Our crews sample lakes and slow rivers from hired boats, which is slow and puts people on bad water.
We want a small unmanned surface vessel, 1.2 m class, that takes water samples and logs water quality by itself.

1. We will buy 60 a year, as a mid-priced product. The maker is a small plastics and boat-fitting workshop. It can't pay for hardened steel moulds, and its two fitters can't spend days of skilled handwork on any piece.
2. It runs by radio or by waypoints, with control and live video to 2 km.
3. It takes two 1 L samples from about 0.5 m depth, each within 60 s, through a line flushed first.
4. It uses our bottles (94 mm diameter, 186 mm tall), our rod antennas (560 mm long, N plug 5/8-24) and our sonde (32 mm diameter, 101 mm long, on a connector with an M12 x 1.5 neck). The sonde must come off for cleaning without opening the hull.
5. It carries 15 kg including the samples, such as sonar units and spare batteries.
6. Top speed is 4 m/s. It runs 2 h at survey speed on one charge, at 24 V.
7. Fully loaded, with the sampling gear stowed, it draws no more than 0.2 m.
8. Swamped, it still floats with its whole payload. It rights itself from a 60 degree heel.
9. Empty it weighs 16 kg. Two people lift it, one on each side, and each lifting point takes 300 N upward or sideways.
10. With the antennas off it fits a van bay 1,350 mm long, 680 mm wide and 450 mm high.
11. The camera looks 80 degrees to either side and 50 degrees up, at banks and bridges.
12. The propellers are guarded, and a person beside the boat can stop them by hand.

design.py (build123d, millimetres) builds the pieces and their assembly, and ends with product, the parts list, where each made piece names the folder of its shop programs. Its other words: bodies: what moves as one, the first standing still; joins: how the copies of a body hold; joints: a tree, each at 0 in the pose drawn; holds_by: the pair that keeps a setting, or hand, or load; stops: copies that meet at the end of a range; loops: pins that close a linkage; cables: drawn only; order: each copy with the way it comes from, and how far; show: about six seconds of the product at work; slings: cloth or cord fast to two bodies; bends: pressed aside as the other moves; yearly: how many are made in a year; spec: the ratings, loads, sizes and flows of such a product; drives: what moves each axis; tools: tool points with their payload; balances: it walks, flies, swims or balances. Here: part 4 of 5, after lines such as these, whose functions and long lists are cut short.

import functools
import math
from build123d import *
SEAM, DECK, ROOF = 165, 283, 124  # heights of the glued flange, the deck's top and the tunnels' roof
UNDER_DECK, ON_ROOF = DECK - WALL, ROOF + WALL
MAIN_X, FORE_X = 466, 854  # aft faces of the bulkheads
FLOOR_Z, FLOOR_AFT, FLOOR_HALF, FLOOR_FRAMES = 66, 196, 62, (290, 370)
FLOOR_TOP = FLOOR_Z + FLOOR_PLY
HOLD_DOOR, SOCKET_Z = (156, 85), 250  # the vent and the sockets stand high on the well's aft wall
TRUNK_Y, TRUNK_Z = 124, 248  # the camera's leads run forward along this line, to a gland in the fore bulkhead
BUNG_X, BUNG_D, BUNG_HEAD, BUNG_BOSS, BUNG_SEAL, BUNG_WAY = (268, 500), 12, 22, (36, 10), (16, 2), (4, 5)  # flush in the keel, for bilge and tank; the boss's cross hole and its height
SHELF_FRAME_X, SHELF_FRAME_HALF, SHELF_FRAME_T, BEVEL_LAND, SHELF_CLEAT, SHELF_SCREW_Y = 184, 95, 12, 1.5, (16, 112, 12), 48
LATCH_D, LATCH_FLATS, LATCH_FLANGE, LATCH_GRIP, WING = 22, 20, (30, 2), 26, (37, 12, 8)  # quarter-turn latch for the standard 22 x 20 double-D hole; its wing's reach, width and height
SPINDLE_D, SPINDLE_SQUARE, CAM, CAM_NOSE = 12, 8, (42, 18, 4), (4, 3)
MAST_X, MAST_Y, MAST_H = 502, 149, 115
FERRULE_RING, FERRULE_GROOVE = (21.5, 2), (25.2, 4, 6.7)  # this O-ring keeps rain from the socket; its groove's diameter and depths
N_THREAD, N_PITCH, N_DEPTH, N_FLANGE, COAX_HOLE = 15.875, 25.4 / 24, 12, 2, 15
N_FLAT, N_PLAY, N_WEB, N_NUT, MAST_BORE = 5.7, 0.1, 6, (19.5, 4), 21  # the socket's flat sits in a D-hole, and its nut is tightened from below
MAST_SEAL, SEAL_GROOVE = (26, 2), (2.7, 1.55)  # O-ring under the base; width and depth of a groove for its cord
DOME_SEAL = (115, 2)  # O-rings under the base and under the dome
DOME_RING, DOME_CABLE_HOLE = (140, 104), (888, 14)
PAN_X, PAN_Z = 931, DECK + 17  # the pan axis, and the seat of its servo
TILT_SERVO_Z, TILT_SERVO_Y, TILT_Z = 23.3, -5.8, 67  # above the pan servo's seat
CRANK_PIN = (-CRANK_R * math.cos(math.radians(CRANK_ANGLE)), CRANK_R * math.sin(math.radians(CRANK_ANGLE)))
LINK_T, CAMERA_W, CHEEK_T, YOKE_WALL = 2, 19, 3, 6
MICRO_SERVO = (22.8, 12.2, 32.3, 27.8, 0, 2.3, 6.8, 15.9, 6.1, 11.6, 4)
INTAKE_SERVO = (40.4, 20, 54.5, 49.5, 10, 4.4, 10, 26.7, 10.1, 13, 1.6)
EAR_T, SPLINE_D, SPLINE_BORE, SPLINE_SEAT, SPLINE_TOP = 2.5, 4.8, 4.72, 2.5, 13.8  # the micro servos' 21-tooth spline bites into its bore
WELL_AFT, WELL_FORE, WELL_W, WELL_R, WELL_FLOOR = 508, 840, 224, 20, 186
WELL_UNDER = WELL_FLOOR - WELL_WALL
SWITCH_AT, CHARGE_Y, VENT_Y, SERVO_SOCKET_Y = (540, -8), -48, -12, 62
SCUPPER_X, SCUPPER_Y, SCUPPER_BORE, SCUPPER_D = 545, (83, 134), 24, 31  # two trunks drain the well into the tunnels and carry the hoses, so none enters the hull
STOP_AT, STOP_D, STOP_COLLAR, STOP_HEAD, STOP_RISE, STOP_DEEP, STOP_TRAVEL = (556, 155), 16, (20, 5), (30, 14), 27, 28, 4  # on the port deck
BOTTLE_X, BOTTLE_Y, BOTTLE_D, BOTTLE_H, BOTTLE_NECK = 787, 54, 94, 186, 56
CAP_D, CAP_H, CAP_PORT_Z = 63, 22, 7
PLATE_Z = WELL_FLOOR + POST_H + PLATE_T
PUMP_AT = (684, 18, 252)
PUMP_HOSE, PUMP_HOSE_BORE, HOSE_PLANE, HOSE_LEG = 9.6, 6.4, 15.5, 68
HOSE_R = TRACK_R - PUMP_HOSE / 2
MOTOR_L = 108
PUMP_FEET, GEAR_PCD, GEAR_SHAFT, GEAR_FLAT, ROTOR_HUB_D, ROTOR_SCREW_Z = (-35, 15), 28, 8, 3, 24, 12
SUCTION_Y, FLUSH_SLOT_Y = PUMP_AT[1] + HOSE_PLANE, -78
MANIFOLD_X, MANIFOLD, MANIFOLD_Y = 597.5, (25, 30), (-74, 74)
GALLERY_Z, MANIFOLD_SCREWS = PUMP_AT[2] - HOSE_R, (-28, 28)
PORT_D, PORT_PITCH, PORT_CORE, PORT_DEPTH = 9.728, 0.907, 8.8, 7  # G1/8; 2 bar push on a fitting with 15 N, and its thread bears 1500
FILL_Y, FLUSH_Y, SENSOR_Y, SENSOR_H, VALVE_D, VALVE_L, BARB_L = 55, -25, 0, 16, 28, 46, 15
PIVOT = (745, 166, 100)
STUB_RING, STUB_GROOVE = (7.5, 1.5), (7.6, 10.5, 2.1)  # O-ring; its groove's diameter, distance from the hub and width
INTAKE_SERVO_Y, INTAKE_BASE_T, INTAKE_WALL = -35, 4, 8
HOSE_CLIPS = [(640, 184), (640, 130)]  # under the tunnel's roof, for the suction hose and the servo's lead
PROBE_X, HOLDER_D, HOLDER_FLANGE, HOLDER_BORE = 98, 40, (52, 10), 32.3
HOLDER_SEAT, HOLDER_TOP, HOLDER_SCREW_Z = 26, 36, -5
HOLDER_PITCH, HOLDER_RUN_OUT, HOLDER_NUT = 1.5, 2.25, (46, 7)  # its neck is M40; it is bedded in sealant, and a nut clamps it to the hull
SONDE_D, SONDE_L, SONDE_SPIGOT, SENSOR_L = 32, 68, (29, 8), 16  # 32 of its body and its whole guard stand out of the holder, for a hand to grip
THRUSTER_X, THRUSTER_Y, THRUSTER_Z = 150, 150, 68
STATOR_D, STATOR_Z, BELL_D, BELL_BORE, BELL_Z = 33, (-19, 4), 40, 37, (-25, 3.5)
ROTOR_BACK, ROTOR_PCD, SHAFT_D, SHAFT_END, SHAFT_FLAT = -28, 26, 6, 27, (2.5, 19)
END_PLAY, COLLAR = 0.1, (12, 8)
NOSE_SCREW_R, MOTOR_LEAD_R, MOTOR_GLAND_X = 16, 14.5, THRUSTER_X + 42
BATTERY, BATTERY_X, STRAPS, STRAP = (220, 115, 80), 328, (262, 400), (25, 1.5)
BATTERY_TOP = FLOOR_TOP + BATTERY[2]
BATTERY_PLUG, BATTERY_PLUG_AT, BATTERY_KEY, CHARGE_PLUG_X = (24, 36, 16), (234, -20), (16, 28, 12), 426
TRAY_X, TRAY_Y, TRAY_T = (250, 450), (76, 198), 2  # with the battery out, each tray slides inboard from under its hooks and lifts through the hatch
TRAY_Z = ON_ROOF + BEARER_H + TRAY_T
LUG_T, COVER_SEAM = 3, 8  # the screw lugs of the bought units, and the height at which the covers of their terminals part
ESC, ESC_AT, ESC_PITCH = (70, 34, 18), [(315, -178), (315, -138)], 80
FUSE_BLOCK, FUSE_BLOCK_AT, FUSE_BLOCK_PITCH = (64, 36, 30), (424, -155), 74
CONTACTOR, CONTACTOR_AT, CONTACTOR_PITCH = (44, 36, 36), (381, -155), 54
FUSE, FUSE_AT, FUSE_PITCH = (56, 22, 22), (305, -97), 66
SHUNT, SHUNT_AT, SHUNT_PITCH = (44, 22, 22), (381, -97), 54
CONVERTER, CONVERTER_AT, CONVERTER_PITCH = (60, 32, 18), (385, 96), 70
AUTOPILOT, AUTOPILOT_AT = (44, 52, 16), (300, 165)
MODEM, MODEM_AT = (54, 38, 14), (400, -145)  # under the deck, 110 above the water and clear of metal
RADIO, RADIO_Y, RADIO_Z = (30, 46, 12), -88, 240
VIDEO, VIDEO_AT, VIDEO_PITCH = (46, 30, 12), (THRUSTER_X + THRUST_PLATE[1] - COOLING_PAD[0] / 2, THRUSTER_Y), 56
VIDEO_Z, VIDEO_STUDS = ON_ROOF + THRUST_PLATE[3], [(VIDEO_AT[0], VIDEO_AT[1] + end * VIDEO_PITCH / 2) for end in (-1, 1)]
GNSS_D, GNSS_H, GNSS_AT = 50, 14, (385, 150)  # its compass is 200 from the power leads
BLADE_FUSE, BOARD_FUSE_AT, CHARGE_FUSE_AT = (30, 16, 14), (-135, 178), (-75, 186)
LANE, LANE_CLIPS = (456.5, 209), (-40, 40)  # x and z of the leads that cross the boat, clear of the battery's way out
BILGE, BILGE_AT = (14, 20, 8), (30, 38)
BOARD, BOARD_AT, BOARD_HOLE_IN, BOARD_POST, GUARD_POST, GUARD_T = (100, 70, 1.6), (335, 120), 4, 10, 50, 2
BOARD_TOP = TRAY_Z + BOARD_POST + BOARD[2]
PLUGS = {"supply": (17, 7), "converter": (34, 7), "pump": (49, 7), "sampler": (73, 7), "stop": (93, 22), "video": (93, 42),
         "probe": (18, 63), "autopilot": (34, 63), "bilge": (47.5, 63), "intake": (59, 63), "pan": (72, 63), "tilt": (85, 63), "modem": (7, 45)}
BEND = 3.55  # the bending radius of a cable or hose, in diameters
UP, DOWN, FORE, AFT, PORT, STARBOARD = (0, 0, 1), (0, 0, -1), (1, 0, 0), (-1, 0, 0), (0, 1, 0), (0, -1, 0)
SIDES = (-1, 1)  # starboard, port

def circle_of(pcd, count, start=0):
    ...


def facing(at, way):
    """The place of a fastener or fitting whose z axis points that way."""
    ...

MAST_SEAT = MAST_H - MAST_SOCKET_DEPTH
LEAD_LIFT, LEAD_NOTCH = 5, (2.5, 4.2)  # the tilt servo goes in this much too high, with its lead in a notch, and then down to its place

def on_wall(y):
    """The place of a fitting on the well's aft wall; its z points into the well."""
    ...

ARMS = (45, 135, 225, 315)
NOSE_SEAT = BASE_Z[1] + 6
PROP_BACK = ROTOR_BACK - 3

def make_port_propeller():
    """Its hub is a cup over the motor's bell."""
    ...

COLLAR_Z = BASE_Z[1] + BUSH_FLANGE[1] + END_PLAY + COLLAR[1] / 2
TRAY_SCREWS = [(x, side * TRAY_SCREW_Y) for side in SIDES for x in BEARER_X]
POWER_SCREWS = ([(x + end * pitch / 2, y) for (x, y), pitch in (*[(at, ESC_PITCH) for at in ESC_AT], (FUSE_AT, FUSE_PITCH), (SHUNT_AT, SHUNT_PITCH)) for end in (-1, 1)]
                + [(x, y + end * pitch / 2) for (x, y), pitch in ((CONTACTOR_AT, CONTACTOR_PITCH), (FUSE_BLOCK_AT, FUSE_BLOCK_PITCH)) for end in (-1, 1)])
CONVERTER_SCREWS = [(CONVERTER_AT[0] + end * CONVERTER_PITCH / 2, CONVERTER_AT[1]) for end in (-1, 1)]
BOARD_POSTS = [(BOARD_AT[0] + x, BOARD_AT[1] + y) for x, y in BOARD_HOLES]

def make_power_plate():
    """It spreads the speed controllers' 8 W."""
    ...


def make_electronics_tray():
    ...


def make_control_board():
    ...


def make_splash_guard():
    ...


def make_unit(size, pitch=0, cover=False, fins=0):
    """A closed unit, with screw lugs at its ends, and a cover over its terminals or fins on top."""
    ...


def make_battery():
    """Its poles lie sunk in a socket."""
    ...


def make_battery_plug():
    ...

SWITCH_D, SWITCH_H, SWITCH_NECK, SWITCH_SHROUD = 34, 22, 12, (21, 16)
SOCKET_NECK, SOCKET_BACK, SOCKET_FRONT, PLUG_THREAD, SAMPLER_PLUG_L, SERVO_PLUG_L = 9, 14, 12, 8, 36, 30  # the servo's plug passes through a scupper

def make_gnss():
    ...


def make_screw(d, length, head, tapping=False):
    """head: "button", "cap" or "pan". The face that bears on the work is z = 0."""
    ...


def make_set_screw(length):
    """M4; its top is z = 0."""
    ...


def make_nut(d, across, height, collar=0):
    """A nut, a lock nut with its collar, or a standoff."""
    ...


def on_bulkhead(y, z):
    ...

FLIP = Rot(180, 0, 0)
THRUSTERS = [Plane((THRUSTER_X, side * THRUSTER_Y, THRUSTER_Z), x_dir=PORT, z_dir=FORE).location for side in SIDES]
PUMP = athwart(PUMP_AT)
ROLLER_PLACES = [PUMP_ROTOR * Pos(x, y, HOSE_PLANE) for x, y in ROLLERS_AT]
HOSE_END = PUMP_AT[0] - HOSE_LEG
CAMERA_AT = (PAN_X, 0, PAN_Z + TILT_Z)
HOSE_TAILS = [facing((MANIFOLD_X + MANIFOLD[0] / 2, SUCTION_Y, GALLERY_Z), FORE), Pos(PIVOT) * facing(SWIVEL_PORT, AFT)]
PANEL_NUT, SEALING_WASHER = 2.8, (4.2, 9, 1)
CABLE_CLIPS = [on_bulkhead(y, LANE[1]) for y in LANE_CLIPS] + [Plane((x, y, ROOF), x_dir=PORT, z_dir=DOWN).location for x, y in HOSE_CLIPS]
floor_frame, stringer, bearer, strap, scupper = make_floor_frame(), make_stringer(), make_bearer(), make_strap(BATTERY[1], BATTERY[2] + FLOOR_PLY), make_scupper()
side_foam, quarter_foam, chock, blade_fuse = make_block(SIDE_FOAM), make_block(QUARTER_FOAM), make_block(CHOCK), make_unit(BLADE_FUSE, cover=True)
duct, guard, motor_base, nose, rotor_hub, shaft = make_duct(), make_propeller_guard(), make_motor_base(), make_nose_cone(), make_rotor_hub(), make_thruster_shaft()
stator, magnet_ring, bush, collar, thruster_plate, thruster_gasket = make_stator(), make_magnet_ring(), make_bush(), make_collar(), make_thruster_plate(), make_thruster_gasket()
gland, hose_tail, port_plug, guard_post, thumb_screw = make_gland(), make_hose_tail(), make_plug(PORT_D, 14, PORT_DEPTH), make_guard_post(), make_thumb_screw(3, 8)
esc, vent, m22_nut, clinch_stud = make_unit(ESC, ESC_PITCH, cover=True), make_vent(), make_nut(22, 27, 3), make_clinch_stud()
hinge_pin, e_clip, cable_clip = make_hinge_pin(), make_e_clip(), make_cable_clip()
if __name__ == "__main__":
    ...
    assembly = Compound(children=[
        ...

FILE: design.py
        THRUSTERS[1] * make_port_propeller(),  # Port propeller-1
        *[place * Pos(x, y, PROP_BACK) * FLIP * make_screw(3, 8, "button") for place in THRUSTERS for x, y in circle_of(ROTOR_PCD, 3)],  # Propeller screw
        *[place * Pos(0, 0, COLLAR_Z) * collar for place in THRUSTERS],  # Collar
        *[place * facing((SHAFT_FLAT[0] + 4, 0, COLLAR_Z), FORE) * make_set_screw(4) for place in THRUSTERS],  # Collar set screw
        *[place * nose for place in THRUSTERS],  # Nose cone
        *[place * Pos(side * NOSE_SCREW_R, 0, NOSE_SEAT) * make_screw(2.9, 13, "pan", True) for place in THRUSTERS for side in SIDES],  # Nose cone screw
        # ---- electrics
        Pos(BATTERY_X, 0, FLOOR_TOP) * make_battery(),  # Battery-1
        Pos(*BATTERY_PLUG_AT, BATTERY_TOP) * make_battery_plug(),  # Battery plug-1
        *[Pos(x, 0, (FLOOR_Z + BATTERY_TOP) / 2) * strap for x in STRAPS],  # Battery strap
        Pos(0, 0, TRAY_Z - TRAY_T) * make_power_plate(),  # Power plate-1
        Pos(0, 0, TRAY_Z - TRAY_T) * make_electronics_tray(),  # Electronics tray-1
        *[Pos(x, y, TRAY_Z) * make_screw(3.5, 9.5, "pan", True) for x, y in TRAY_SCREWS],  # Tray screw
        *[Pos(x, y, TRAY_Z) * esc for x, y in ESC_AT],  # Speed controller
        Pos(*CONTACTOR_AT, TRAY_Z) * Rot(0, 0, 90) * make_unit(CONTACTOR, CONTACTOR_PITCH, cover=True),  # Contactor-1
        Pos(*FUSE_BLOCK_AT, TRAY_Z) * Rot(0, 0, 90) * make_unit(FUSE_BLOCK, FUSE_BLOCK_PITCH, cover=True),  # Fuse block-1
        Pos(*FUSE_AT, TRAY_Z) * make_unit(FUSE, FUSE_PITCH, cover=True),  # Fuse-1
        Pos(*SHUNT_AT, TRAY_Z) * make_unit(SHUNT, SHUNT_PITCH, cover=True),  # Current sensor-1
        Pos(*CONVERTER_AT, TRAY_Z) * make_unit(CONVERTER, CONVERTER_PITCH),  # Converter-1
        *[Pos(x, y, TRAY_Z + LUG_T) * make_screw(3, 8, "button") for x, y in POWER_SCREWS + CONVERTER_SCREWS],  # Unit screw
        Pos(*AUTOPILOT_AT, TRAY_Z) * make_unit(AUTOPILOT),  # Autopilot-1
        Pos(*MODEM_AT, UNDER_DECK - MODEM[2]) * make_unit(MODEM),  # Modem-1
        *[Pos(x, y, TRAY_Z) * make_nut(3, 5.5, BOARD_POST) for x, y in BOARD_POSTS],  # Board post
        *[Pos(x, y, TRAY_Z - TRAY_T) * FLIP * make_screw(3, 6, "button") for x, y in BOARD_POSTS],  # Board post screw
        Pos(*BOARD_AT, TRAY_Z + BOARD_POST) * make_control_board(),  # Control board-1
        *[Pos(x, y, BOARD_TOP) * guard_post for x, y in BOARD_POSTS],  # Guard post
        Pos(*BOARD_AT, BOARD_TOP + GUARD_POST) * make_splash_guard(),  # Splash guard-1
        *[Pos(x, y, BOARD_TOP + GUARD_POST + GUARD_T) * make_screw(3, 6, "button") for x, y in BOARD_POSTS],  # Guard screw
        on_bulkhead(RADIO_Y, RADIO_Z) * make_unit(RADIO, fins=7),  # Telemetry radio-1
        Pos(*VIDEO_AT, VIDEO_Z) * Rot(0, 0, 90) * make_unit(VIDEO, VIDEO_PITCH, fins=5),  # Video transmitter-1
        *[Pos(x, y, ON_ROOF) * clinch_stud for x, y in VIDEO_STUDS],  # Transmitter stud
        *[Pos(x, y, VIDEO_Z + LUG_T) * make_nut(3, 5.5, 2.4, 1.6) for x, y in VIDEO_STUDS],  # Transmitter nut
        on_bulkhead(*BILGE_AT) * make_unit(BILGE),  # Bilge sensor-1
        on_bulkhead(*BOARD_FUSE_AT) * blade_fuse,  # Board fuse-1
        on_bulkhead(*CHARGE_FUSE_AT) * Rot(0, 0, 90) * blade_fuse,  # Charge fuse-1
        *[place * cable_clip for place in CABLE_CLIPS],  # Cable clip
        Pos(*GNSS_AT, UNDER_DECK - GNSS_H) * make_gnss(),  # Satellite receiver-1
    ])



PLUG_TOP = BOARD_TOP + 7
RED, BLACK, GREY, PALE = "red rubber", "black rubber", "grey rubber", "#d5d0c0 plastic"


def laid(corners, radius, body="hull"):
    """Points and directions along straight runs with rounded corners."""
    p = [Vector(corner) for corner in corners]
    way = [(p[0], p[1] - p[0])]
    for a, b, c in zip(p, p[1:], p[2:]):
        u, v = (b - a).normalized(), (c - b).normalized()
        half = math.radians(u.get_angle(v)) / 2
        way.append((b - u * radius * math.tan(half), u))
        if half > 0.45:
            way.append((b + (v - u).normalized() * radius * (1 / math.cos(half) - 1), u + v))
        way.append((b + v * radius * math.tan(half), v))
    way.append((p[-1], p[-1] - p[-2]))
    return [[body, [round(n, 2) for n in at], [round(n, 3) for n in along.normalized()]] for at, along in way]


def cable(d, finish, *corners, bend=BEND, then=()):
    return {"d": d, "finish": finish, "through": laid(corners, bend * d) + list(then)}


def servo_lead(corners, *then):
    """Three cores side by side."""
    return [cable(1.2, finish, *(Vector(corner) + shift for corner in corners), bend=5, then=[[body, list(Vector(at) + shift), way] for body, at, way in then])
            for k, finish in enumerate((BLACK, RED, "orange rubber"), -1) for shift in [Vector(k, k, k) * 0.9]]


def rising(x, y, foot, level):
    return (x, y, foot), (x, y, level)


def plug(name, level, dx=0):
    """A lead's rise from its plug on the control board."""
    return rising(BOARD_AT[0] + PLUGS[name][0] + dx, BOARD_AT[1] + PLUGS[name][1], PLUG_TOP, level)


def on_autopilot(dx, dy, level):
    return rising(AUTOPILOT_AT[0] + dx, AUTOPILOT_AT[1] + dy, TRAY_Z + AUTOPILOT[2], level)


def on_tray(at, dx, dy, height):
    """A point of a unit on the power plate."""
    return at[0] + dx, at[1] + dy, TRAY_Z + height


def at_socket(y, reach, dy=0, dz=0):
    """A point on the axis of a socket in the well's wall, so far into the well."""
    return tuple((on_wall(y) * Pos(dy, dz, reach)).position)


def in_scupper(side, dx, z):
    """The point of a scupper's axis at that height."""
    return SCUPPER_X + dx, side * (SCUPPER_Y[1] + (SCUPPER_Y[0] - SCUPPER_Y[1]) * (z - ON_ROOF) / (WELL_UNDER - ON_ROOF)), z


def motor_cable(side, *inboard):
    y, z = side * THRUSTER_Y, THRUSTER_Z + MOTOR_LEAD_R
    return cable(7, BLACK, (THRUSTER_X + STATOR_Z[1], y, z), *rising(MOTOR_GLAND_X, y, z, 180), *inboard)


def sampler_lead(k, x, turn, *ending):
    """The k-th lead from the sampler's plug; it passes the hood's slot, and turns at x toward a point in plan."""
    start = at_socket(SUCTION_Y, SOCKET_FRONT + SAMPLER_PLUG_L - PLUG_THREAD, dz=3.2 * k)
    return cable(3, BLACK, start, (x, *start[1:]), (*turn, start[2]), *[(*end, start[2])[:3] for end in ending])


def across(column, row, end):
    """A lead's run from port to starboard along the main bulkhead."""
    return [(LANE[0] + 3.5 * column, y, LANE[1] + 3.5 * row) for y in (86 + 4 * column, end)]


def down_to(run, foot):
    """That run, and on down onto a unit."""
    return *run, (*foot[:2], run[0][2]), foot


def signal_lead(dx, column, row, end, foot):
    """From the autopilot across the boat."""
    run = across(column, row, end)
    return cable(2, GREY, *on_autopilot(dx, -20, run[0][2]), *down_to(run, foot))


def supply_lead(finish, column, *way):
    """From the board's supply plug across the boat."""
    foot, top = plug("supply", 184, 4 * column)
    return cable(3, finish, foot, top, (top[0], 98 + 5 * column, top[2]), *way)


def to_dome(x, lane, dx, dy, level):
    """Along the trunk from x, close enough to its middle to pass the gland, and up through the deck."""
    hole = DOME_CABLE_HOLE[0] + dx
    return *[(at, TRUNK_Y + lane, TRUNK_Z - lane) for at in (x, hole)], *rising(hole, dy, TRUNK_Z + 6 + dx, level)


def on_video(dx, dy, level):
    return rising(VIDEO_AT[0] + dx, VIDEO_AT[1] + dy, VIDEO_Z + VIDEO[2], level)


STUD_Z, SWITCH_X, SWITCH_Z = 13, SWITCH_AT[0] - SWITCH_SHROUD[0] / 2 + 1, WELL_FLOOR - SWITCH_NECK - SWITCH_SHROUD[1] + 5  # where the heavy leads go in under the covers
PLUG_FACE, PLUG_Z = BATTERY_PLUG_AT[1] - BATTERY_PLUG[1] / 2, BATTERY_TOP + BATTERY_PLUG[2] / 2
RADIO_X, RADIO_FOOT, RADIO_EDGE = MAIN_X - RADIO[2] / 2, RADIO_Z - RADIO[0] / 2, RADIO_Y - RADIO[1] / 2
SHAFT_EDGE, UNDER_FOAM = -79, 209  # the heavy leads keep clear of the sleds' way down; the video leads pass between splash guard and foam
VALVE_TOP, CAP_Z, FUSE_X = PLATE_Z + MANIFOLD[1] + VALVE_L, WELL_FLOOR + BOTTLE_H + CAP_PORT_Z, MAIN_X - BLADE_FUSE[2] / 2
CLIPPED_Z, INLET_Z, SWIVEL_TAIL = ROOF - 9, PUMP_AT[2] + HOSE_R, HOSE_TAILS[1].position
CABLES = [
    # battery, fuse, main switch, current sensor, contactor, fuse block
    cable(7, RED, (BATTERY_PLUG_AT[0] + 5, PLUG_FACE, PLUG_Z), (BATTERY_PLUG_AT[0] + 5, FUSE_AT[1], TRAY_Z + STUD_Z), on_tray(FUSE_AT, -FUSE[0] / 2, 0, STUD_Z)),
    cable(7, RED, on_tray(FUSE_AT, FUSE[0] / 2, 0, STUD_Z), on_tray(FUSE_AT, FUSE[0] / 2 + 13, 0, STUD_Z + 3), (363, SHAFT_EDGE, 172), (449, SHAFT_EDGE, SWITCH_Z), (449, SWITCH_AT[1] + 5, SWITCH_Z), (SWITCH_X, SWITCH_AT[1] + 5, SWITCH_Z)),
    cable(7, RED, (SWITCH_X, SWITCH_AT[1] - 5, SWITCH_Z), (458, SWITCH_AT[1] - 5, SWITCH_Z), (458, SHUNT_AT[1], SWITCH_Z), on_tray(SHUNT_AT, SHUNT[0] / 2, 0, STUD_Z)),
    cable(7, RED, on_tray(SHUNT_AT, -11, -SHUNT[1] / 2, STUD_Z), on_tray(CONTACTOR_AT, -11, CONTACTOR[0] / 2, STUD_Z)),
    cable(7, RED, on_tray(CONTACTOR_AT, CONTACTOR[1] / 2, 0, STUD_Z), on_tray(FUSE_BLOCK_AT, -FUSE_BLOCK[1] / 2, 0, STUD_Z)),
    cable(7, BLACK, (BATTERY_PLUG_AT[0] - 5, PLUG_FACE, PLUG_Z), (BATTERY_PLUG_AT[0] - 5, SHAFT_EDGE - 1, 180), (FUSE_BLOCK_AT[0], SHAFT_EDGE - 1, 180), on_tray(FUSE_BLOCK_AT, 0, FUSE_BLOCK[0] / 2, 22)),

    # charging port, its fuse, charging socket
    cable(4, BLACK, *rising(CHARGE_PLUG_X, 0, BATTERY_TOP + 4, CHARGE_FUSE_AT[1]), (FUSE_X, -30, CHARGE_FUSE_AT[1]), (FUSE_X, CHARGE_FUSE_AT[0] + BLADE_FUSE[0] / 2, CHARGE_FUSE_AT[1])),
    cable(4, BLACK, *[(x, CHARGE_FUSE_AT[0] + 7, CHARGE_FUSE_AT[1]) for x in (MAIN_X - BLADE_FUSE[2], 437)], (437, CHARGE_Y, SOCKET_Z), at_socket(CHARGE_Y, -SOCKET_BACK)),
    # speed controllers and thrusters
    *[cable(5, finish, *rising(x + 25, y + dy, TRAY_Z + ESC[2], 190), *rising(FUSE_BLOCK_AT[0] - 8, y + dy, TRAY_Z + FUSE_BLOCK[2], 190)[::-1]) for x, y in ESC_AT for finish, dy in ((RED, -4), (BLACK, 4))],
    motor_cable(-1, on_tray(ESC_AT[0], -ESC[0] / 2, 0, STUD_Z)),
    motor_cable(1, *[(205, y, 180) for y in (SHELF_FRAME_HALF, -125)], on_tray(ESC_AT[1], -ESC[0] / 2, 0, STUD_Z)),
    signal_lead(-14, -1, 1, -100, on_tray(ESC_AT[0], 0, 0, ESC[2])),
    signal_lead(0, 0, 0, -85, on_tray(ESC_AT[1], 0, 0, ESC[2])),
    # stop button and contactor's coil
    cable(3, BLACK, *plug("stop", 176, 2), *rising(455, BOARD_AT[1] + PLUGS["stop"][1], 176, 223), *rising(*STOP_AT, DECK - STOP_DEEP, 223)[::-1]),
    cable(3, BLACK, *plug("stop", 182, -2), (450, 112, 182), *down_to(across(1, 0, -100), on_tray(CONTACTOR_AT, -9, -3, CONTACTOR[2]))),
    # control board, converter and modules
    cable(3, RED, *[on_tray(CONTACTOR_AT, 10, -3, CONTACTOR[2] + rise) for rise in (0, 14)], (FUSE_X, CONTACTOR_AT[1] - 3, BOARD_FUSE_AT[1]), (FUSE_X, BOARD_FUSE_AT[0] - BLADE_FUSE[1] / 2, BOARD_FUSE_AT[1])),
    supply_lead(BLACK, -1, *down_to(across(-1, -1, FUSE_BLOCK_AT[1] + 26), on_tray(FUSE_BLOCK_AT, 6, 26, FUSE_BLOCK[2]))),
    supply_lead(RED, 0, *down_to(across(0, -1, FUSE_BLOCK_AT[1] + 8), on_tray(FUSE_BLOCK_AT, 10, 8, FUSE_BLOCK[2]))),
    supply_lead(RED, 1, *across(1, -1, BOARD_FUSE_AT[0]), (LANE[0] + 3.5, BOARD_FUSE_AT[0], BOARD_FUSE_AT[1] + BLADE_FUSE[0] / 2)),
    cable(4, BLACK, *plug("converter", 176), *rising(BOARD_AT[0] + PLUGS["converter"][0], CONVERTER_AT[1], TRAY_Z + CONVERTER[2], 176)[::-1]),
    cable(3, GREY, *plug("autopilot", 176), *on_autopilot(16, -2, 176)[::-1]),
    cable(3, GREY, *plug("modem", 172), *rising(328, 148, 172, LANE[1] + 3.5), *across(1, 1, -112), *rising(MODEM_AT[0] + 20, MODEM_AT[1] + 10, UNDER_DECK - MODEM[2], 240)[::-1]),
    signal_lead(-7, -1, 0, -72, on_tray(SHUNT_AT, 0, 0, SHUNT[2])),
    cable(3, GREY, *on_autopilot(9, -20, LANE[1] + 3.5), *across(0, 1, RADIO_Y), (LANE[0], RADIO_Y, RADIO_FOOT)),
    cable(3, GREY, *on_autopilot(16, 14, 210), *rising(GNSS_AT[0] - 12, GNSS_AT[1] + 10, 210, UNDER_DECK - GNSS_H)),
    cable(2, BLACK, *plug("video", 188), (330, 138, 188), *on_video(8, -17, 188)[::-1]),
    cable(2.5, BLACK, *rising(MAST_X, -MAST_Y, DECK + MAST_SEAT - 26, 232), (RADIO_X, -MAST_Y, 232), (RADIO_X, RADIO_EDGE, 232)),
    cable(2.5, BLACK, *rising(MAST_X, MAST_Y, DECK + MAST_SEAT - 26, 232), (420, MAST_Y, 232), (370, 156, UNDER_FOAM), (280, 156, UNDER_FOAM), *on_video(-8, 17, UNDER_FOAM)[::-1]),
    # sensors
    cable(5, BLACK, *rising(PROBE_X, 0, ROOF + HOLDER_TOP + 2, 203), (130, 105, 200), (300, 162, 194), *plug("probe", 194)[::-1]),
    cable(2, GREY, (MAIN_X - 2, BILGE_AT[0] + BILGE[1] / 2, BILGE_AT[1]), *rising(MAIN_X - 2, 82, 76, 197), (440, 150, 197), *plug("bilge", 197)[::-1]),
    # sampler: to its socket, and from its plug to the port valve, the liquid sensor, the starboard valve, the motor and the flush valve
    *[cable(d, BLACK, at_socket(SUCTION_Y, -SOCKET_BACK, dy, -dy / 2), *rising(444 - dy, SUCTION_Y + dy, SOCKET_Z - dy, level), (444 - dy, 74 + dy, level), (BOARD_AT[0] + PLUGS[name][0], 98, level), *plug(name, level)[::-1])
      for name, d, dy, level in (("pump", 3.5, -3, 172), ("sampler", 5, 2, 178))],
    sampler_lead(2, 580, (MANIFOLD_X - 9.5, FILL_Y - 10.3)),
    sampler_lead(1, 583, (MANIFOLD_X, SENSOR_Y), (MANIFOLD_X, SENSOR_Y, PLATE_Z + MANIFOLD[1] + SENSOR_H)),
    sampler_lead(0, 615, (615, -33), (MANIFOLD_X + 9, 10.7 - FILL_Y)),
    sampler_lead(-1, 622, (622, PUMP_AT[1] - MOTOR_L + 10), (PUMP_AT[0] - 17.7, PUMP_AT[1] - MOTOR_L + 10)),
    sampler_lead(-2, 628, (628, FLUSH_Y), (628, FLUSH_Y, GALLERY_Z + VALVE_D / 2)),
    # servos and camera
    cable(4, BLACK, *plug("intake", 191), (450, 178, 191), (450, 163, 217), (480, 163, 217), (480, 100, 217), (480, SERVO_SOCKET_Y, SOCKET_Z - 1), at_socket(SERVO_SOCKET_Y, -SOCKET_BACK)),
    cable(4, BLACK, *[at_socket(SERVO_SOCKET_Y, SOCKET_FRONT + SERVO_PLUG_L - PLUG_THREAD + out) for out in (0, 24)], in_scupper(1, 5.5, 203), in_scupper(1, 5.5, CLIPPED_Z - 2), (600, HOSE_CLIPS[1][1], CLIPPED_Z),
          (670, HOSE_CLIPS[1][1], CLIPPED_Z), *[(PIVOT[0] - INTAKE_SERVO[8] - out, PIVOT[1] + INTAKE_SERVO_Y - 22, PIVOT[2]) for out in (30, 0)]),
    *servo_lead([*plug("pan", 178), (448, 165, 178), *to_dome(448, 1, 3, 2, DECK + 12), (DOME_CABLE_HOLE[0] + 6, 25, DECK + 10), (PAN_X + 21, 25, DECK + 4), (PAN_X + 21, 0, DECK + 4),
                 (PAN_X + MICRO_SERVO[8], 0, DECK + 4)]),
    *servo_lead([*plug("tilt", 184), (443, 168, 184), *to_dome(443, 0, 0, -3, DECK + 6)],
                ("hull", (884, -22, DECK + 22), (0.2, -1, 0.1)), ("pan", (PAN_X + 16, -19, PAN_Z + TILT_SERVO_Z - 9), UP), ("pan", (PAN_X + MICRO_SERVO[8], -19, PAN_Z + TILT_SERVO_Z), AFT)),
    cable(2, BLACK, *on_video(8, 17, UNDER_FOAM - 5), (280, 152.5, UNDER_FOAM), (372, 152.5, UNDER_FOAM), (440, 140, TRUNK_Z + 8), *to_dome(500, -1.3, -3.5, 1.5, DECK + 6),
          then=[["hull", [880, 0, DECK + 50], UP], ["camera", [PAN_X - 12, 0, CAMERA_AT[2]], FORE]]),
    # hoses, 6 x 8: suction, up the port scupper; two fill tubes; flush, down the starboard scupper
    cable(8, PALE, *[SWIVEL_TAIL - Vector(out, 0) for out in (6, 28)], (662, HOSE_CLIPS[0][1], CLIPPED_Z), (SCUPPER_X - 3.5, HOSE_CLIPS[0][1], CLIPPED_Z), (SCUPPER_X - 3.5, SCUPPER_Y[1] + 7, CLIPPED_Z),
          in_scupper(1, -3.5, 222), (*in_scupper(1, -3.5, 222)[:2], INLET_Z), (573, SUCTION_Y, INLET_Z), (HOSE_END - 5, SUCTION_Y, INLET_Z)),
    *[cable(8, PALE, *rising(MANIFOLD_X, side * FILL_Y, VALVE_TOP + 2, knee), (x, side * BOTTLE_Y, z), (BOTTLE_X - 22, side * BOTTLE_Y, CAP_Z), bend=bend)
      for side, knee, x, z, bend in ((-1, 352, 665, 381, 7), (1, 364, 668, 395, 8))],
    cable(8, PALE, *[(x, y, GALLERY_Z) for x, y in ((MANIFOLD_X + MANIFOLD[0] / 2 + VALVE_L + 2, FLUSH_Y), (705, FLUSH_Y), (705, -84), (590, -84), (SCUPPER_X, -68))], in_scupper(-1, 0, 160)),
]


# ================================================================ product

YELLOW, DARK, STAINLESS, ALUMINIUM = "#d8d21c plastic", "#1c1b1b plastic", "stainless steel", "aluminium"
SHEET, A4, NYLON = "aluminium 5052-H32", "stainless steel 316", "PA12"
MADE = {
    "Hull": ("ASA", YELLOW), "Deck": ("ASA", YELLOW), "Well": ("ABS", DARK), "Pump hood": ("ABS", DARK), "Dome": ("PC", "clear"),
    **dict.fromkeys(["Main bulkhead", "Fore bulkhead", "Floor frame", "Stringer", "Battery floor", "Hold floor", "Battery chock", "Payload shelf", "Shelf frame"], ("plywood", "plywood")),
    **dict.fromkeys(["Side foam", "Quarter foam", "Bow foam"], ("foam", "white plastic")),
    **dict.fromkeys(["Hatch gasket", "Bottle grip"], ("foam", BLACK)),  # soft closed-cell EPDM sponge, 12 kPa at a quarter's squeeze
    "Thruster gasket": ("rubber EPDM", BLACK),
    **dict.fromkeys(["Handle plate", "Pump plate", "Thruster plate", "Power plate", "Electronics tray", "Payload sled"], (SHEET, ALUMINIUM)), "Coaming": (SHEET, "black paint"),
    **dict.fromkeys(["Deck beam", "Dome ring", "Intake doubler", "Pump post", "Bottle rack", "Shelf cleat", "Lid"], ("ABS", DARK)),
    **dict.fromkeys(["Antenna base", "Dome base", "Tilt link", "Swivel block", "Intake coupler"], ("acetal (POM)", DARK)),
    **dict.fromkeys(["Pump roller", "Manifold"], ("acetal (POM)", "white plastic")),
    **dict.fromkeys(["Handle bracket", "Hinge block", "Latch keeper", "Bearer", "Scupper", "Pan mount", "Camera yoke", "Tilt crank", "Pump housing", "Pump cover", "Pump rotor", "Intake bracket", "Strainer",
                     "Arm clip", "Sled rail", "Duct", "Propeller guard", "Motor base", "Nose cone", "Starboard propeller", "Port propeller"], (NYLON, DARK)),
    **dict.fromkeys(["Intake hub", "Intake tube", "Scupper ring", "Thruster shaft"], (A4, STAINLESS)),
    "Splash guard": ("acrylic", "clear"),
    "Handle bar": ("aluminium 6063-T6", ALUMINIUM), **dict.fromkeys(["Rotor hub", "Bung boss"], ("aluminium 6061-T6", ALUMINIUM)), "Probe holder": ("PVC", "dark grey plastic"), "Control board": ("FR4", "green plastic"),
}
STANDARD = {  # machine screws without a lock nut are set with thread locker
    "Handle insert": "INSERT M6x10", **dict.fromkeys(["Beam insert", "Lid insert", "Pump cover insert"], "INSERT M3x6"), "Clinch nut": "CLINCH M3", "Transmitter stud": "STUD M3x12",
    **dict.fromkeys(["Dome insert", "Intake insert", "Duct insert", "Post insert", "Pump rotor insert", "Scupper insert", "Shelf insert"], "INSERT M4x6"),
    "Handle bolt": "ISO7380 M6x20", "Latch screw": "ISO7380 M6x10", "Antenna screw": "ISO7380 M3x16", "Hinge screw": "ISO7380 M3x12",
    "Dome base screw": "ISO7380 M4x20", "Dome screw": "ISO7380 M4x25", "Pump plate screw": "ISO7380 M4x8", "Keeper screw": "ISO7380 M4x16", **dict.fromkeys(["Coaming screw", "Scupper screw"], "ISO7380 M4x10"),
    **dict.fromkeys(["Intake bolt", "Thruster bolt", "Stay foot screw"], "ISO7380 M4x12"), **dict.fromkeys(["Propeller screw", "Unit screw"], "ISO7380 M3x8"), **dict.fromkeys(["Hood screw", "Board post screw", "Guard screw"], "ISO7380 M3x6"),
    "Swivel screw": "ISO4762 M4x40", "Pump motor screw": "ISO10642 M3x8", "Horn screw": "ISO7045 M2x6",
    "Pump set screw": "ISO4026 M4x8", "Sonde set screw": "ISO4026 M4x10", "Collar set screw": "ISO4026 M4x4", "Dome nut": "ISO10511 M4", "Transmitter nut": "ISO10511 M3", "Lid stay washer": "ISO7089 M4", "Hinge pin clip": "DIN6799 3.2",
    **dict.fromkeys(["Pump foot screw", "Intake servo screw", "Tray screw"], "TAPPING 3.5x9.5"), "Lid stay screw": "TAPPING 3.5x13",
    **dict.fromkeys(["Pan mount screw", "Propeller guard screw", "Motor base screw"], "TAPPING 2.9x9.5"), "Nose cone screw": "TAPPING 2.9x13", "Camera servo screw": "TAPPING 2.2x8",
    "Roller pin": "ISO2338 5x20", "Roller inner ring": "BEARING 685", "Roller outer ring": "BEARING 685",
    **{f"{name} O-ring": "ORING {}x{}".format(*size) for name, size in (("Bung", BUNG_SEAL), ("Dome", DOME_SEAL), ("Antenna", MAST_SEAL), ("Ferrule", FERRULE_RING), ("Swivel", STUB_RING))},
}
GRADES = {"INSERT": {}, "ORING": {"material": "rubber EPDM"}}  # the rest are stainless


def thread(male, d, pitch, start, end, x=0, y=0):
    """A thread along z."""
    return {"male": male, "d": d, "pitch": pitch, "from": [x, y, start], "to": [x, y, end]}


def bought(name, material, finish, grams, *threads, **more):
    return {"bought": name, "material": material, "finish": finish, "grams": grams, **({"threads": list(threads)} if threads else {}), **more}


RAIL = "edge trim 17 x 13 for a 5 mm flange, cut to length"
ANTENNA = "glass-fibre rod antenna, 560 long, with N plug"
THRUSTER_MOTOR = "frameless brushless outrunner motor 40 x 28, potted for flooded running, 24 V 350 W, 0.8 N m"  # its three staggered bullet plugs pass the gland
GEAR_MOTOR = "sealed geared DC motor 36 x 108, IP67, planetary 19:1, 24 V 30 W, 300 rpm, 0.6 N m, with encoder and potted lead"
CAMERA_SERVO = "micro servo with metal gears and a 21-tooth spline, 6 V, 0.18 N m"
ARM_SERVO = "underwater servo, standard case, 65 g, 6 V, 3.2 N m, current-limited, back-drivable steel spur gears, with straight metal horn"
SONDE = "water quality sonde 32 mm with screw-on guard: temperature, pH, conductivity, oxygen; 12 V 0.5 W, RS485, coaxial wet-mate plug"
LATCH = "quarter-turn latch with wing knob, IP66, stops at both ends, M22 body for a 22 x 20 double-D hole, grip 26"
STOP = "emergency stop button M16, IP67, latching mushroom 30, one closed contact, 24 V 3 A"
SWITCH = "battery isolator switch 24 V 100 A, IP67, M22 neck, shrouded terminals"
ROUND_PLUGS = [("Sampler", 16, 0.75, "12 poles, 4 A", 10), ("Servo", 12, 1, "3 poles, 4 A", 6)]
BOUGHT = {
    "Bow rail": bought(RAIL, "rubber EPDM", BLACK, 180), "Stern rail": bought(RAIL, "rubber EPDM", BLACK, 115), "Side rail": bought(RAIL, "rubber EPDM", BLACK, 32),
    "Lid stay": bought("webbing strap 14 mm with two eyelets", "fabric", DARK, 3, flexible=True),
    "Hinge pin": bought("headed pin 4 x 37 with a groove for a retaining washer", A4, STAINLESS, 3.8),
    "Latch body": bought(LATCH, "PA6-GF30", DARK, 12, thread(True, LATCH_D, 1.5, 0, -20)), "Latch knob": bought(LATCH, "PA6-GF30", DARK, 15, thread(False, 6, 1, 0.1 - LATCH_GRIP - CAM[2], 13.1 - LATCH_GRIP - CAM[2])),
    "Latch cam": bought("flat cam with stop nose for a quarter-turn latch, 8 mm square, reach 42", A4, STAINLESS, 24),
    **dict.fromkeys(["Lid stud", "Pump cover screw"], bought("knurled thumb screw DIN 464 M3x8", A4, STAINLESS, 3.6, thread(True, 3, 0.5, 0, -8))),
    "Shelf screw": bought("knurled thumb screw DIN 464 M4x10", A4, STAINLESS, 8, thread(True, 4, 0.7, 0, -10)),
    **dict.fromkeys(["Sled strap", "Shelf strap"], bought("hook-and-loop lashing strap 25 x 600 with a loop buckle", "fabric", DARK, 14, flexible=True)),
    "Bung": bought("flat-headed screw plug M12x1.5 with hexagon socket", "PA6", DARK, 2, thread(True, BUNG_D, 1.5, 0, -9)),
    "Sealing washer": bought("bonded sealing washer M4, 4.2 x 9 x 1, with EPDM lip", A4, STAINLESS, 0.35),
    "Gland M12": bought("cable gland M12x1.5, IP68, with sealing ring, for 4 to 7 mm", "PA6", DARK, 4, thread(True, 12, 1.5, 0, -8)),
    "Tank gland": bought("cable gland M12x1.5, IP68, with sealing ring and a seal for seven single leads", "PA6", DARK, 4, thread(True, 12, 1.5, 0, -8)),
    "Holder nut": bought("lock nut M40x1.5, hexagon 46, 7 thick", "PA6", DARK, 5, thread(False, HOLDER_D, HOLDER_PITCH, 0, HOLDER_NUT[1])),
    "Panel nut M12": bought("thin panel nut M12x1.5, hexagon 15, 2.8 thick, brass", "brass", "nickel", 2, thread(False, 12, 1.5, 0, PANEL_NUT)),
    "Panel nut M16": bought("thin panel nut M16x1.5, hexagon 19, 2.8 thick, brass", "brass", "nickel", 2.7, thread(False, 16, 1.5, 0, PANEL_NUT)),
    **dict.fromkeys(["Switch nut", "Latch nut"], bought("thin panel nut M22x1.5, hexagon 27, 3 thick, brass", "brass", "nickel", 6.4, thread(False, 22, 1.5, 0, 3))),
    "Antenna socket": bought("N bulkhead socket 5/8-24 with D-flat and coaxial tail", "brass", "nickel", 30, thread(True, N_THREAD, N_PITCH, 0, -N_DEPTH), thread(True, N_THREAD, N_PITCH, N_FLANGE, N_FLANGE + N_DEPTH)),
    "Antenna socket nut": bought("slotted ring nut 5/8-24, 19.5 x 4", "brass", "nickel", 3, thread(False, N_THREAD, N_PITCH, 0, N_NUT[1])),
    "Antenna ferrule": bought(ANTENNA, "aluminium", ALUMINIUM, 35, thread(False, N_THREAD, N_PITCH, 0, N_DEPTH + 1)),
    "Antenna rod": bought(ANTENNA, "glass fibre", "#77777a plastic", 85),
    "Camera servo": bought(CAMERA_SERVO, "ABS", DARK, 12.7),
    "Camera servo output": bought(CAMERA_SERVO, "brass", "brass", 0.7, thread(False, 2, 0.4, SPLINE_TOP, SPLINE_TOP - 5)),
    "Camera": bought("micro video camera 19 x 19, 5 to 24 V, 1 W", "ABS", DARK, 9, *[
        {"male": False, "d": 2, "pitch": 0.4, "from": [x, side * CAMERA_W / 2, z], "to": [x, side * (CAMERA_W / 2 - 5.5), z]} for x, z, side in ((0, 0, -1), (0, 0, 1), (*CRANK_PIN, 1))]),
    "Camera pivot": bought("shoulder screw M2, shoulder 3 x 3.5", A4, STAINLESS, 0.5, thread(True, 2, 0.4, 0, -4)),
    "Camera pin": bought("shoulder screw M2, shoulder 3 x 2.5", A4, STAINLESS, 0.4, thread(True, 2, 0.4, 0, -4)),
    "Crank pin": bought("thread-forming shoulder screw M2, shoulder 3 x 2.5", A4, STAINLESS, 0.4, thread(True, 2, -0.4, 0, -4)),
    "Bottle": bought("wide-mouth sample bottle 1 L", "HDPE", "#d9dde2 plastic", 85, thread(True, BOTTLE_NECK, 4, BOTTLE_H, BOTTLE_H - CAP_H + 2)),
    "Bottle cap": bought("filling closure with hose elbow and vent, for a 1 L bottle", "PP", "#d9dde2 plastic", 18, thread(False, BOTTLE_NECK, 4, 2 - CAP_H, 0)),
    "Main switch": bought(SWITCH, "PA6", DARK, 70, thread(True, 22, 1.5, 0, -SWITCH_NECK)), "Main switch knob": bought(SWITCH, "PA6", "red plastic", 10),
    "Stop button": bought(STOP, "PA6", "yellow plastic", 12, thread(True, STOP_D, 1.5, 0, -12)), "Stop button head": bought(STOP, "PA6", "red plastic", 8),
    "Charge socket": bought("sealed charging socket M16, IP68, 2 poles, 10 A, with cap", "PA6", DARK, 10, thread(True, 16, 1.5, 0, -SOCKET_NECK)),
    **{f"{name} socket": bought(f"keyed round panel socket M{d}, IP68, {poles}", "PA6", DARK, grams, thread(True, d, 1.5, 0, -SOCKET_NECK), thread(True, d, pitch, SOCKET_FRONT - PLUG_THREAD, SOCKET_FRONT))
       for name, d, pitch, poles, grams in ROUND_PLUGS},
    **{f"{name} plug": bought(f"keyed round cable plug M{d}, IP68, {poles}", "PA6", DARK, grams, thread(False, d, pitch, -PLUG_THREAD, 0)) for name, d, pitch, poles, grams in ROUND_PLUGS},
    "Vent": bought("membrane vent plug M12x1.5, IP68", "PA6", DARK, 3, thread(True, 12, 1.5, 0, -8)),
    "Board post": bought("hexagon spacer M3 x 10, tapped at both ends", "brass", "brass", 1.8, thread(False, 3, 0.5, 0, BOARD_POST / 2), thread(False, 3, 0.5, BOARD_POST, BOARD_POST / 2)),
    "Guard post": bought("hexagon spacer M3 x 50 with a 6 mm stud", "brass", "brass", 11, thread(True, 3, 0.5, 0, -6), thread(False, 3, 0.5, GUARD_POST, GUARD_POST - 7)),
    "Pump motor": bought(GEAR_MOTOR, "steel", "black paint", 420, *[thread(False, 3, 0.5, 0, -7, x, y) for x, y in circle_of(GEAR_PCD, 4, 45)]),
    "Pump motor shaft": bought(GEAR_MOTOR, "steel", "steel", 11),
    "Pump hose": bought("peristaltic pump hose 6.4 x 9.6", "silicone", PALE, 12, tube=PUMP_HOSE),
    "Manifold plug": bought("screw plug G1/8 with sealing face", "PP", "white plastic", 1, thread(True, PORT_D, PORT_PITCH, 0, -PORT_DEPTH)),
    **{name: bought(f"coaxial solenoid valve, normally {rest}, potted coil IP67, 24 V 5 W, G1/8 to 6 mm tail", "PP", DARK, 70, thread(True, PORT_D, PORT_PITCH, 0, -PORT_DEPTH))
       for name, rest in (("Valve", "closed"), ("Flush valve", "open"))},  # so the pump never works against shut valves
    "Liquid sensor": bought("optical liquid sensor G1/8, IP67, 6 V, open collector", "PC", "clear", 5, thread(True, PORT_D, PORT_PITCH, 0, -PORT_DEPTH)),
    "Hose tail": bought("hose tail G1/8, 6.4 mm, with sealing face", "PP", "white plastic", 2, thread(True, PORT_D, PORT_PITCH, 0, -PORT_DEPTH)),
    "Hose joiner": bought("flanged hose joiner 6 to 6.4 mm", "PP", "white plastic", 1),
    **{name: bought(f"spring band hose clip {size} mm", "stainless spring steel 301", STAINLESS, 1) for name, size in (("Tail clip", 8), ("Hose clip", 9.5))},
    "Intake servo": bought(ARM_SERVO, "aluminium", "black paint", 61),
    "Intake servo output": bought(ARM_SERVO, "aluminium", ALUMINIUM, 6),
    "Sonde socket": bought("wet-mate bulkhead connector M12x1.5 with face seal, 4 poles as rings on one pin", "brass", "brass", 22, thread(True, 12, 1.5, 0, HOLDER_TOP - HOLDER_SEAT + 2)),
    "Sonde": bought(SONDE, "PVC", DARK, 130, thread(True, SONDE_SPIGOT[0], 1, -SONDE_L, -SONDE_L - SONDE_SPIGOT[1])),
    "Sonde guard": bought(SONDE, "PVC", DARK, 6, thread(False, SONDE_SPIGOT[0], 1, 0, -SONDE_SPIGOT[1] - 2)),
    "Thruster bush": bought("flanged plain bush 6 x 8 x 6, flange 12 with a flat and water grooves, carbon graphite, for 8 H7", "resin-impregnated carbon graphite", "dark grey plastic", 0.45),
    "Thrust washer": bought("lapped ceramic thrust washer 6.1 x 14 x 1", "alumina ceramic", "white plastic", 0.5),
    "Stator": bought(THRUSTER_MOTOR, "electrical steel, copper and epoxy", DARK, 105), "Magnet ring": bought(THRUSTER_MOTOR, "stainless steel 430 and magnets", STAINLESS, 58),
    "Collar": bought("shaft collar DIN 705 A 6", A4, STAINLESS, 5, {"male": False, "d": 4, "pitch": 0.7, "from": [COLLAR[0] / 2, 0, 0], "to": [SHAFT_D / 2, 0, 0]}),
    "Battery": bought("lithium-ion battery pack 24 V 22 Ah, 528 Wh, 80 A, with protection board, thermistor, sunk socket and blocked charging port", "PVC", "#24509a plastic", 3100),
    "Battery plug": bought("keyed, shrouded battery plug, 2 poles, 90 A", "PA6", "yellow plastic", 20),
    "Battery strap": bought("hook-and-loop battery strap 25 mm", "fabric", DARK, 14, flexible=True),
    "Speed controller": bought("brushless speed controller 24 V 40 A, reversible, potted, with bullet sockets", "aluminium", "black paint", 75),
    "Contactor": bought("sealed contactor 24 V 100 A, coil 24 V 3 W, with terminal cover", "PA6", DARK, 110),
    "Fuse block": bought("covered fuse block 100 A with minus bar, blade fuses 30 A, 30 A and 10 A", "PA6", DARK, 80),
    "Fuse": bought("bolt-down fuse 60 A 32 V in a covered holder", "PA6", DARK, 35),
    **{name: bought(f"blade fuse {amps} A 32 V in a covered holder", "PA6", DARK, 9) for name, amps in (("Board fuse", 5), ("Charge fuse", 10))},
    "Cable clip": bought("self-adhesive cable clip 20 x 20", "PA6", "white plastic", 1.2),
    "Current sensor": bought("current and voltage sensor 100 A, 5 V, with terminal cover", "PA6", DARK, 25),
    "Converter": bought("potted converter 24 V to 6 V 5 A, short-circuit proof", "aluminium", ALUMINIUM, 60),
    "Autopilot": bought("autopilot controller module with gyros, 5 V 2.5 W", "ABS", DARK, 38), "Modem": bought("4G modem module with inner antenna, RS485, 12 V 3 W", "ABS", "grey plastic", 35),
    "Telemetry radio": bought("control and telemetry radio, 2 km, 5 V 1 W", "aluminium", "black paint", 28),
    "Video transmitter": bought("video transmitter, 2 km, 12 V 4 W, cooled through its flanged base", "aluminium", "black paint", 28),
    "Bilge sensor": bought("bilge water sensor, two electrodes, 3.3 V", "ABS", "white plastic", 4),
    "Satellite receiver": bought("dual-constellation satellite receiver with compass, 5 V 0.5 W", "ABS", DARK, 32),
}


def copies(name, last, first=1):
    return [f"{name}-{k}" for k in range(first, last + 1)]


def share(name, each, k):
    """The copies that belong to the k-th of several like groups."""
    return copies(name, each * k, each * (k - 1) + 1)


def put(names, way=None, travel=30, **more):
    return {"put": [names] if isinstance(names, str) else names, **({"from": way, "travel": travel} if way else {}), **more}


def from_around(name, count, start=0):
    return [put(copy, (round(x, 3), round(y, 3), 0), 15) for copy, (x, y) in zip(copies(name, count), circle_of(2, count, start))]


def joined(names, to, how):
    return [[name, to, how] for name in names]


def hinge(name, on, moves, at, axis, **more):
    return {"name": name, "type": "hinge", "on": on, "moves": moves, "at": [round(n, 3) for n in at], "axis": axis, **more}


HANDS = {1: "Starboard", 2: "Port"}


def thruster_steps(k):
    arms = [(0, math.cos(math.radians(angle)), math.sin(math.radians(angle))) for angle in ARMS]
    return [
        {"group": f"rotor {k}", "steps": [put(f"Rotor hub-{k}"), put(f"Thruster shaft-{k}", FORE), put(f"Thrust washer-{k}", FORE, 60), put(f"Magnet ring-{k}", FORE, 60),
                                          put(f"{HANDS[k]} propeller-1", AFT, 45), put(share("Propeller screw", 3, k), AFT)]},
        {"group": f"motor {k}", "steps": [put(f"Motor base-{k}"), put(f"Thruster bush-{2 * k - 1}", FORE), put(f"Stator-{k}", AFT), put(f"Thruster bush-{2 * k}", AFT), put(f"@rotor {k}", AFT, 55),
                                          put(f"Collar-{k}", FORE), put(f"Collar set screw-{k}", PORT), put(f"Nose cone-{k}", FORE), put(share("Nose cone screw", 2, k), FORE)]},
        {"group": f"thruster {k}", "steps": [put(f"Duct-{k}"), put(share("Duct insert", 4, k), UP), put(f"@motor {k}", FORE, 60),
                                             *[put(screw, way) for screw, way in zip(share("Motor base screw", 4, k), arms)],
                                             put(f"Propeller guard-{k}", AFT), put(share("Propeller guard screw", 3, k), AFT), put(f"Thruster gasket-{k}", UP)]},
        put(f"@thruster {k}", DOWN, 130), put(share("Sealing washer", 4, k), UP, 50), put(share("Thruster bolt", 4, k), UP, 50)]


def roller_steps(k):
    first, second = ([f"Roller inner ring-{n}", f"Roller outer ring-{n}"] for n in (2 * k - 1, 2 * k))
    return {"group": f"roller {k}", "steps": [put(f"Pump roller-{k}"), put(first, STARBOARD), put(second, PORT)]}


def handle_steps(k):
    return [{"group": f"handle {k}", "steps": [put(f"Handle bar-{k}"), put(f"Handle bracket-{2 * k - 1}", AFT), put(f"Handle bracket-{2 * k}", FORE), put(share("Handle insert", 4, k), DOWN)]},
            put(f"@handle {k}", UP, 130), put(f"Handle plate-{k}", DOWN), put(share("Handle bolt", 4, k), DOWN)]


def tray_way(side):
    """Out from under the hooks, and up through the hatch."""
    return [(0, -side * 130, 0), (-10, 0, 0), (0, 0, 170)]


ROLLER_WAYS = [tuple(round(n, 3) for n in (place.position - (PUMP * Pos(0, 0, HOSE_PLANE)).position).normalized()) for place in ROLLER_PLACES]
INTO_WELL, OUT_OF_WELL = (tuple(round(way * n, 4) for n in Plane(on_wall(0)).z_dir) for way in (1, -1))
ORDER = [
    put("Hull-1"), put(copies("Bung boss", 2), UP, 180),
    {"group": "doubler", "steps": [put("Intake doubler-1"), put(copies("Intake insert", 7), DOWN)]}, put("@doubler", UP, 160), put(copies("Bow foam", 2), UP, 160),
    {"group": "sleds", "steps": [put("Payload sled-1"), put("Payload sled-2", UP), put(copies("Sled strap", 4), in_place="tied")]},
    {"group": "frames", "steps": [put("Main bulkhead-1"), put(copies("Stringer", 2) + ["Hold floor-1"], FORE), put(copies("Sled rail", 2) + ["Battery chock-2"], UP), put("Fore bulkhead-1", FORE),
                                  put("Battery floor-1", AFT), put(copies("Floor frame", 2), DOWN), put("@sleds", AFT, 420), put("Battery chock-1", UP),
                                  put(["Bilge sensor-1", "Vent-2", "Tank gland-1"] + copies("Cable clip", 2), AFT), put(copies("Panel nut M12", 6, 5), FORE)]},
    {"group": "shelf frame", "steps": [put("Shelf frame-1"), put("Shelf cleat-1", AFT), put(copies("Shelf insert", 2), UP)]},
    *[{"group": f"scupper {k}", "steps": [put(f"Scupper-{k}"), put(share("Scupper insert", 4, k), DOWN), put(share("Scupper insert", 4, k + 2), UP)]} for k in (1, 2)],
    {"group": "cooling plate", "steps": [put("Thruster plate-2"), put(copies("Transmitter stud", 2), DOWN)]},
    put("@shelf frame", path=[(SHELF_FRAME_T, 0, 0), (0, 0, 180)]), *[put(group, UP, 180) for group in ("@frames", "@scupper 1", "@scupper 2", "@cooling plate")], put(copies("Side foam", 2) + copies("Bearer", 4) + ["Thruster plate-1"], UP, 160),
    put(copies("Gland M12", 2), UP, 160), put(copies("Panel nut M12", 2) + copies("Cable clip", 4, 3) + copies("Bung O-ring", 2) + copies("Scupper ring", 2) + ["Arm clip-1"], DOWN, 40),
    put(copies("Bung", 2) + copies("Scupper screw", 8), DOWN), put("Video transmitter-1", UP, 60), put(copies("Transmitter nut", 2), UP, 60),
    put("Probe holder-1", DOWN, 50), put("Holder nut-1", UP, 60), put("Sonde socket-1", DOWN, 130), put(["Sonde-1", "Sonde guard-1"], DOWN, 110), put("Sonde set screw-1", AFT),
    *thruster_steps(1), *thruster_steps(2),
    {"group": "arm", "steps": [put("Intake hub-1"), put("Intake tube-1", AFT), put("Strainer-1", AFT), put("Swivel O-ring-1", PORT)]},
    {"group": "intake", "steps": [put("Intake bracket-1"), put(["Intake servo-1", "Intake servo output-1"], DOWN, 40), put(copies("Intake servo screw", 4), STARBOARD, 40),
                                  put("Intake coupler-1", PORT), put("@arm", PORT, 60), put("Swivel block-1", PORT), put("Hose tail-2", AFT), put("Tail clip-1", AFT)]},
    put("@intake", DOWN, 130), put(copies("Intake bolt", 4) + copies("Swivel screw", 3), DOWN, 60),
    {"group": "power", "steps": [put("Power plate-1"), put(copies("Clinch nut", 15, 4), DOWN), put(copies("Speed controller", 2) + ["Fuse-1", "Current sensor-1", "Contactor-1", "Fuse block-1"], UP),
                                 put(copies("Unit screw", 12), UP)]},
    {"group": "electronics", "steps": [put("Electronics tray-1"), put(copies("Clinch nut", 17, 16), DOWN), put(copies("Board post", 4) + ["Converter-1", "Autopilot-1"], UP), put(copies("Board post screw", 4), DOWN),
                                       put(copies("Unit screw", 14, 13), UP), put("Control board-1", UP), put(copies("Guard post", 4), UP), put("Splash guard-1", UP), put(copies("Guard screw", 4), UP)]},
    put("@power", path=tray_way(-1)), put("@electronics", path=tray_way(1)), put(copies("Tray screw", 4), UP, 60), put(["Telemetry radio-1", "Board fuse-1", "Charge fuse-1"], AFT, 8),
    put("Battery-1", UP, 120), put(copies("Battery strap", 2), in_place="tied"), put("Battery plug-1", UP),
    put("Payload shelf-1", path=[(-30, 0, 0), (0, 0, 110)]), put(copies("Shelf screw", 2), UP), put(copies("Shelf strap", 2), in_place="tied"),
    {"group": "camera", "steps": [put("Pan mount-1"), put(["Camera servo-1", "Camera servo output-1"], STARBOARD), put(copies("Camera servo screw", 2), UP), put("Camera yoke-1", UP), put("Horn screw-1", UP, 70),
                                  put(["Camera servo-2", "Camera servo output-2"], path=[(0, 0, LEAD_LIFT), (0, 40, 0)]), put(copies("Camera servo screw", 4, 3) + ["Tilt crank-1"], PORT), put("Horn screw-2", PORT),
                                  put("Camera-1", UP), put("Camera pivot-1", STARBOARD), put(["Camera pivot-2", "Tilt link-1"], PORT), put(["Crank pin-1", "Camera pin-1"], PORT)]},
    {"group": "well", "steps": [put("Well-1"), put(["Charge socket-1", "Vent-1", "Sampler socket-1", "Servo socket-1"], INTO_WELL), put(copies("Panel nut M12", 4, 3) + copies("Panel nut M16", 2), OUT_OF_WELL),
                                put(copies("Pump post", 4), UP, 110), put(["Main switch-1", "Main switch knob-1"], path=[(0, 0, 30), (10, 0, 0), (0, 0, 100)]), put("Switch nut-1", DOWN),
                                put(copies("Post insert", 4) + ["Bottle rack-1"], UP, 110), put("Bottle grip-1", UP, 50)]},
    put("@well", UP, 140), put(copies("Scupper ring", 4, 3), path=[(0, 0, 20), (15, 0, 0), (0, 0, 90)]), put(copies("Scupper screw", 16, 9), UP, 110),
    *[{"group": f"mast {k}", "steps": [put(f"Antenna base-{k}"), put(f"Antenna socket-{k}", UP, 60), put(f"Antenna socket nut-{k}", DOWN, 100), put(f"Ferrule O-ring-{k}", UP)]} for k in (1, 2)],
    {"group": "lid", "steps": [put("Lid-1"), put("Lid insert-1", UP), put("Lid stud-1", UP), put(["Latch body-1", "Latch knob-1"], UP, 40), put("Latch nut-1", DOWN)]},
    {"group": "beam", "steps": [put("Deck beam-1"), put(copies("Beam insert", 12), UP)]},
    {"group": "ring", "steps": [put("Dome ring-1"), put(copies("Dome insert", 6), UP)]},

    {"group": "deck", "steps": [put("Deck-1"), put("@beam", DOWN, 130), put("@ring", DOWN, 130), put(["Satellite receiver-1", "Modem-1"] + copies("Quarter foam", 2), DOWN, 130),
                                put(["Stop button-1", "Stop button head-1"], UP, 40), put("Panel nut M16-3", DOWN, 130),
                                put(["Dome O-ring-1"] + copies("Antenna O-ring", 2), UP), put(["Coaming-1", "Dome base-1"] + copies("Hinge block", 2), UP), put("@mast 1", UP), put("@mast 2", UP),
                                put("@camera", UP, 70), put("Lid stay-1", in_place="threaded"), put(copies("Coaming screw", 7) + copies("Pan mount screw", 2) + ["Lid stay washer-1", "Latch keeper-1"], DOWN, 130),
                                put(copies("Keeper screw", 2), DOWN, 130), put(copies("Antenna screw", 8) + copies("Hinge screw", 4), UP, 130),
                                *[put(screw, path=[(0, 0, 21), (round(x, 1), round(y, 1), 0)]) for screw, (x, y) in zip(copies("Dome base screw", 6), circle_of(30, 6, 30))],
                                put("Hatch gasket-1", UP), put("@lid", UP, 50), put("Hinge pin-1", STARBOARD, 40), put("Hinge pin-2", PORT, 40), put(copies("Hinge pin clip", 2), UP),
                                put(["Latch cam-1", "Lid stay washer-2"], DOWN, 130), put(["Latch screw-1", "Stay foot screw-1", "Lid stay screw-1"], DOWN, 130)]},
    put("@deck", UP, 150), *handle_steps(1), *handle_steps(2),
    put("Bow rail-1", FORE, 600), put("Stern rail-1", AFT, 280), put("Side rail-1", STARBOARD), put("Side rail-2", PORT),
    *[roller_steps(k) for k in (1, 2, 3)],
    {"group": "pump rotor", "steps": [put("Pump rotor-1"), put("Pump rotor insert-1", AFT), *[put(f"@roller {k}", way) for k, way in enumerate(ROLLER_WAYS, 1)], put(copies("Roller pin", 3), PORT), put("Pump set screw-1", AFT)]},
    {"group": "manifold", "steps": [put("Manifold-1"), put("Manifold plug-1", STARBOARD), put("Manifold plug-2", PORT), put(copies("Valve", 2) + ["Liquid sensor-1"], UP), put(["Flush valve-1", "Hose tail-1"], FORE),
                                    put(copies("Tail clip", 4, 3), UP), put("Tail clip-5", FORE)]},
    {"group": "hose", "steps": [put("Pump hose-1"), put(copies("Hose clip", 2), AFT), put("Hose joiner-1", AFT), put("Tail clip-2", AFT)]},
    {"group": "pump", "steps": [put("Pump housing-1"), put(copies("Pump cover insert", 4), PORT), put(["Pump motor-1", "Pump motor shaft-1"], STARBOARD), put(copies("Pump motor screw", 4), PORT),
                                put("@pump rotor", PORT), put("@hose", PORT), put("Pump cover-1", PORT), put(copies("Pump cover screw", 4), PORT)]},
    {"group": "sampler", "steps": [put("Pump plate-1"), put(copies("Clinch nut", 3), DOWN), put("@pump", UP), put("@manifold", AFT, 40), put(copies("Pump foot screw", 4), DOWN)]},
    put("@sampler", UP, 110), put(copies("Pump plate screw", 4), UP, 110), put(["Sampler plug-1", "Servo plug-1"], INTO_WELL, 12), put("Pump hood-1", UP, 120), put(copies("Hood screw", 3), UP, 130),
    put(copies("Bottle", 2), UP, 130), put(copies("Bottle cap", 2), UP),
    put("Dome O-ring-2", UP, 50), put("Dome-1", UP, 50), *from_around("Dome nut", 6, 30), put(copies("Dome screw", 6), UP),
    put(["Antenna ferrule-1", "Antenna rod-1"], UP), put(["Antenna ferrule-2", "Antenna rod-2"], UP),
]

MORE = {"Arm clip": {"flexible": True}, "Probe holder": {"threads": [thread(True, HOLDER_D, HOLDER_PITCH, HOLDER_TOP, HOLDER_RUN_OUT)]}}

product = {
    "name": "Water sampling unmanned surface vessel, 1.2 m",
    "yearly": 60,
    "pieces": {
        **{name: {"folder": name.lower().replace(" ", "_"), "material": material, "finish": finish, **MORE.get(name, {})}
           for name, (material, finish) in MADE.items()},
        **{name: {"bought": size, **GRADES.get(size.split()[0], {"material": A4, "finish": STAINLESS})} for name, size in STANDARD.items()},
        **BOUGHT,
    },
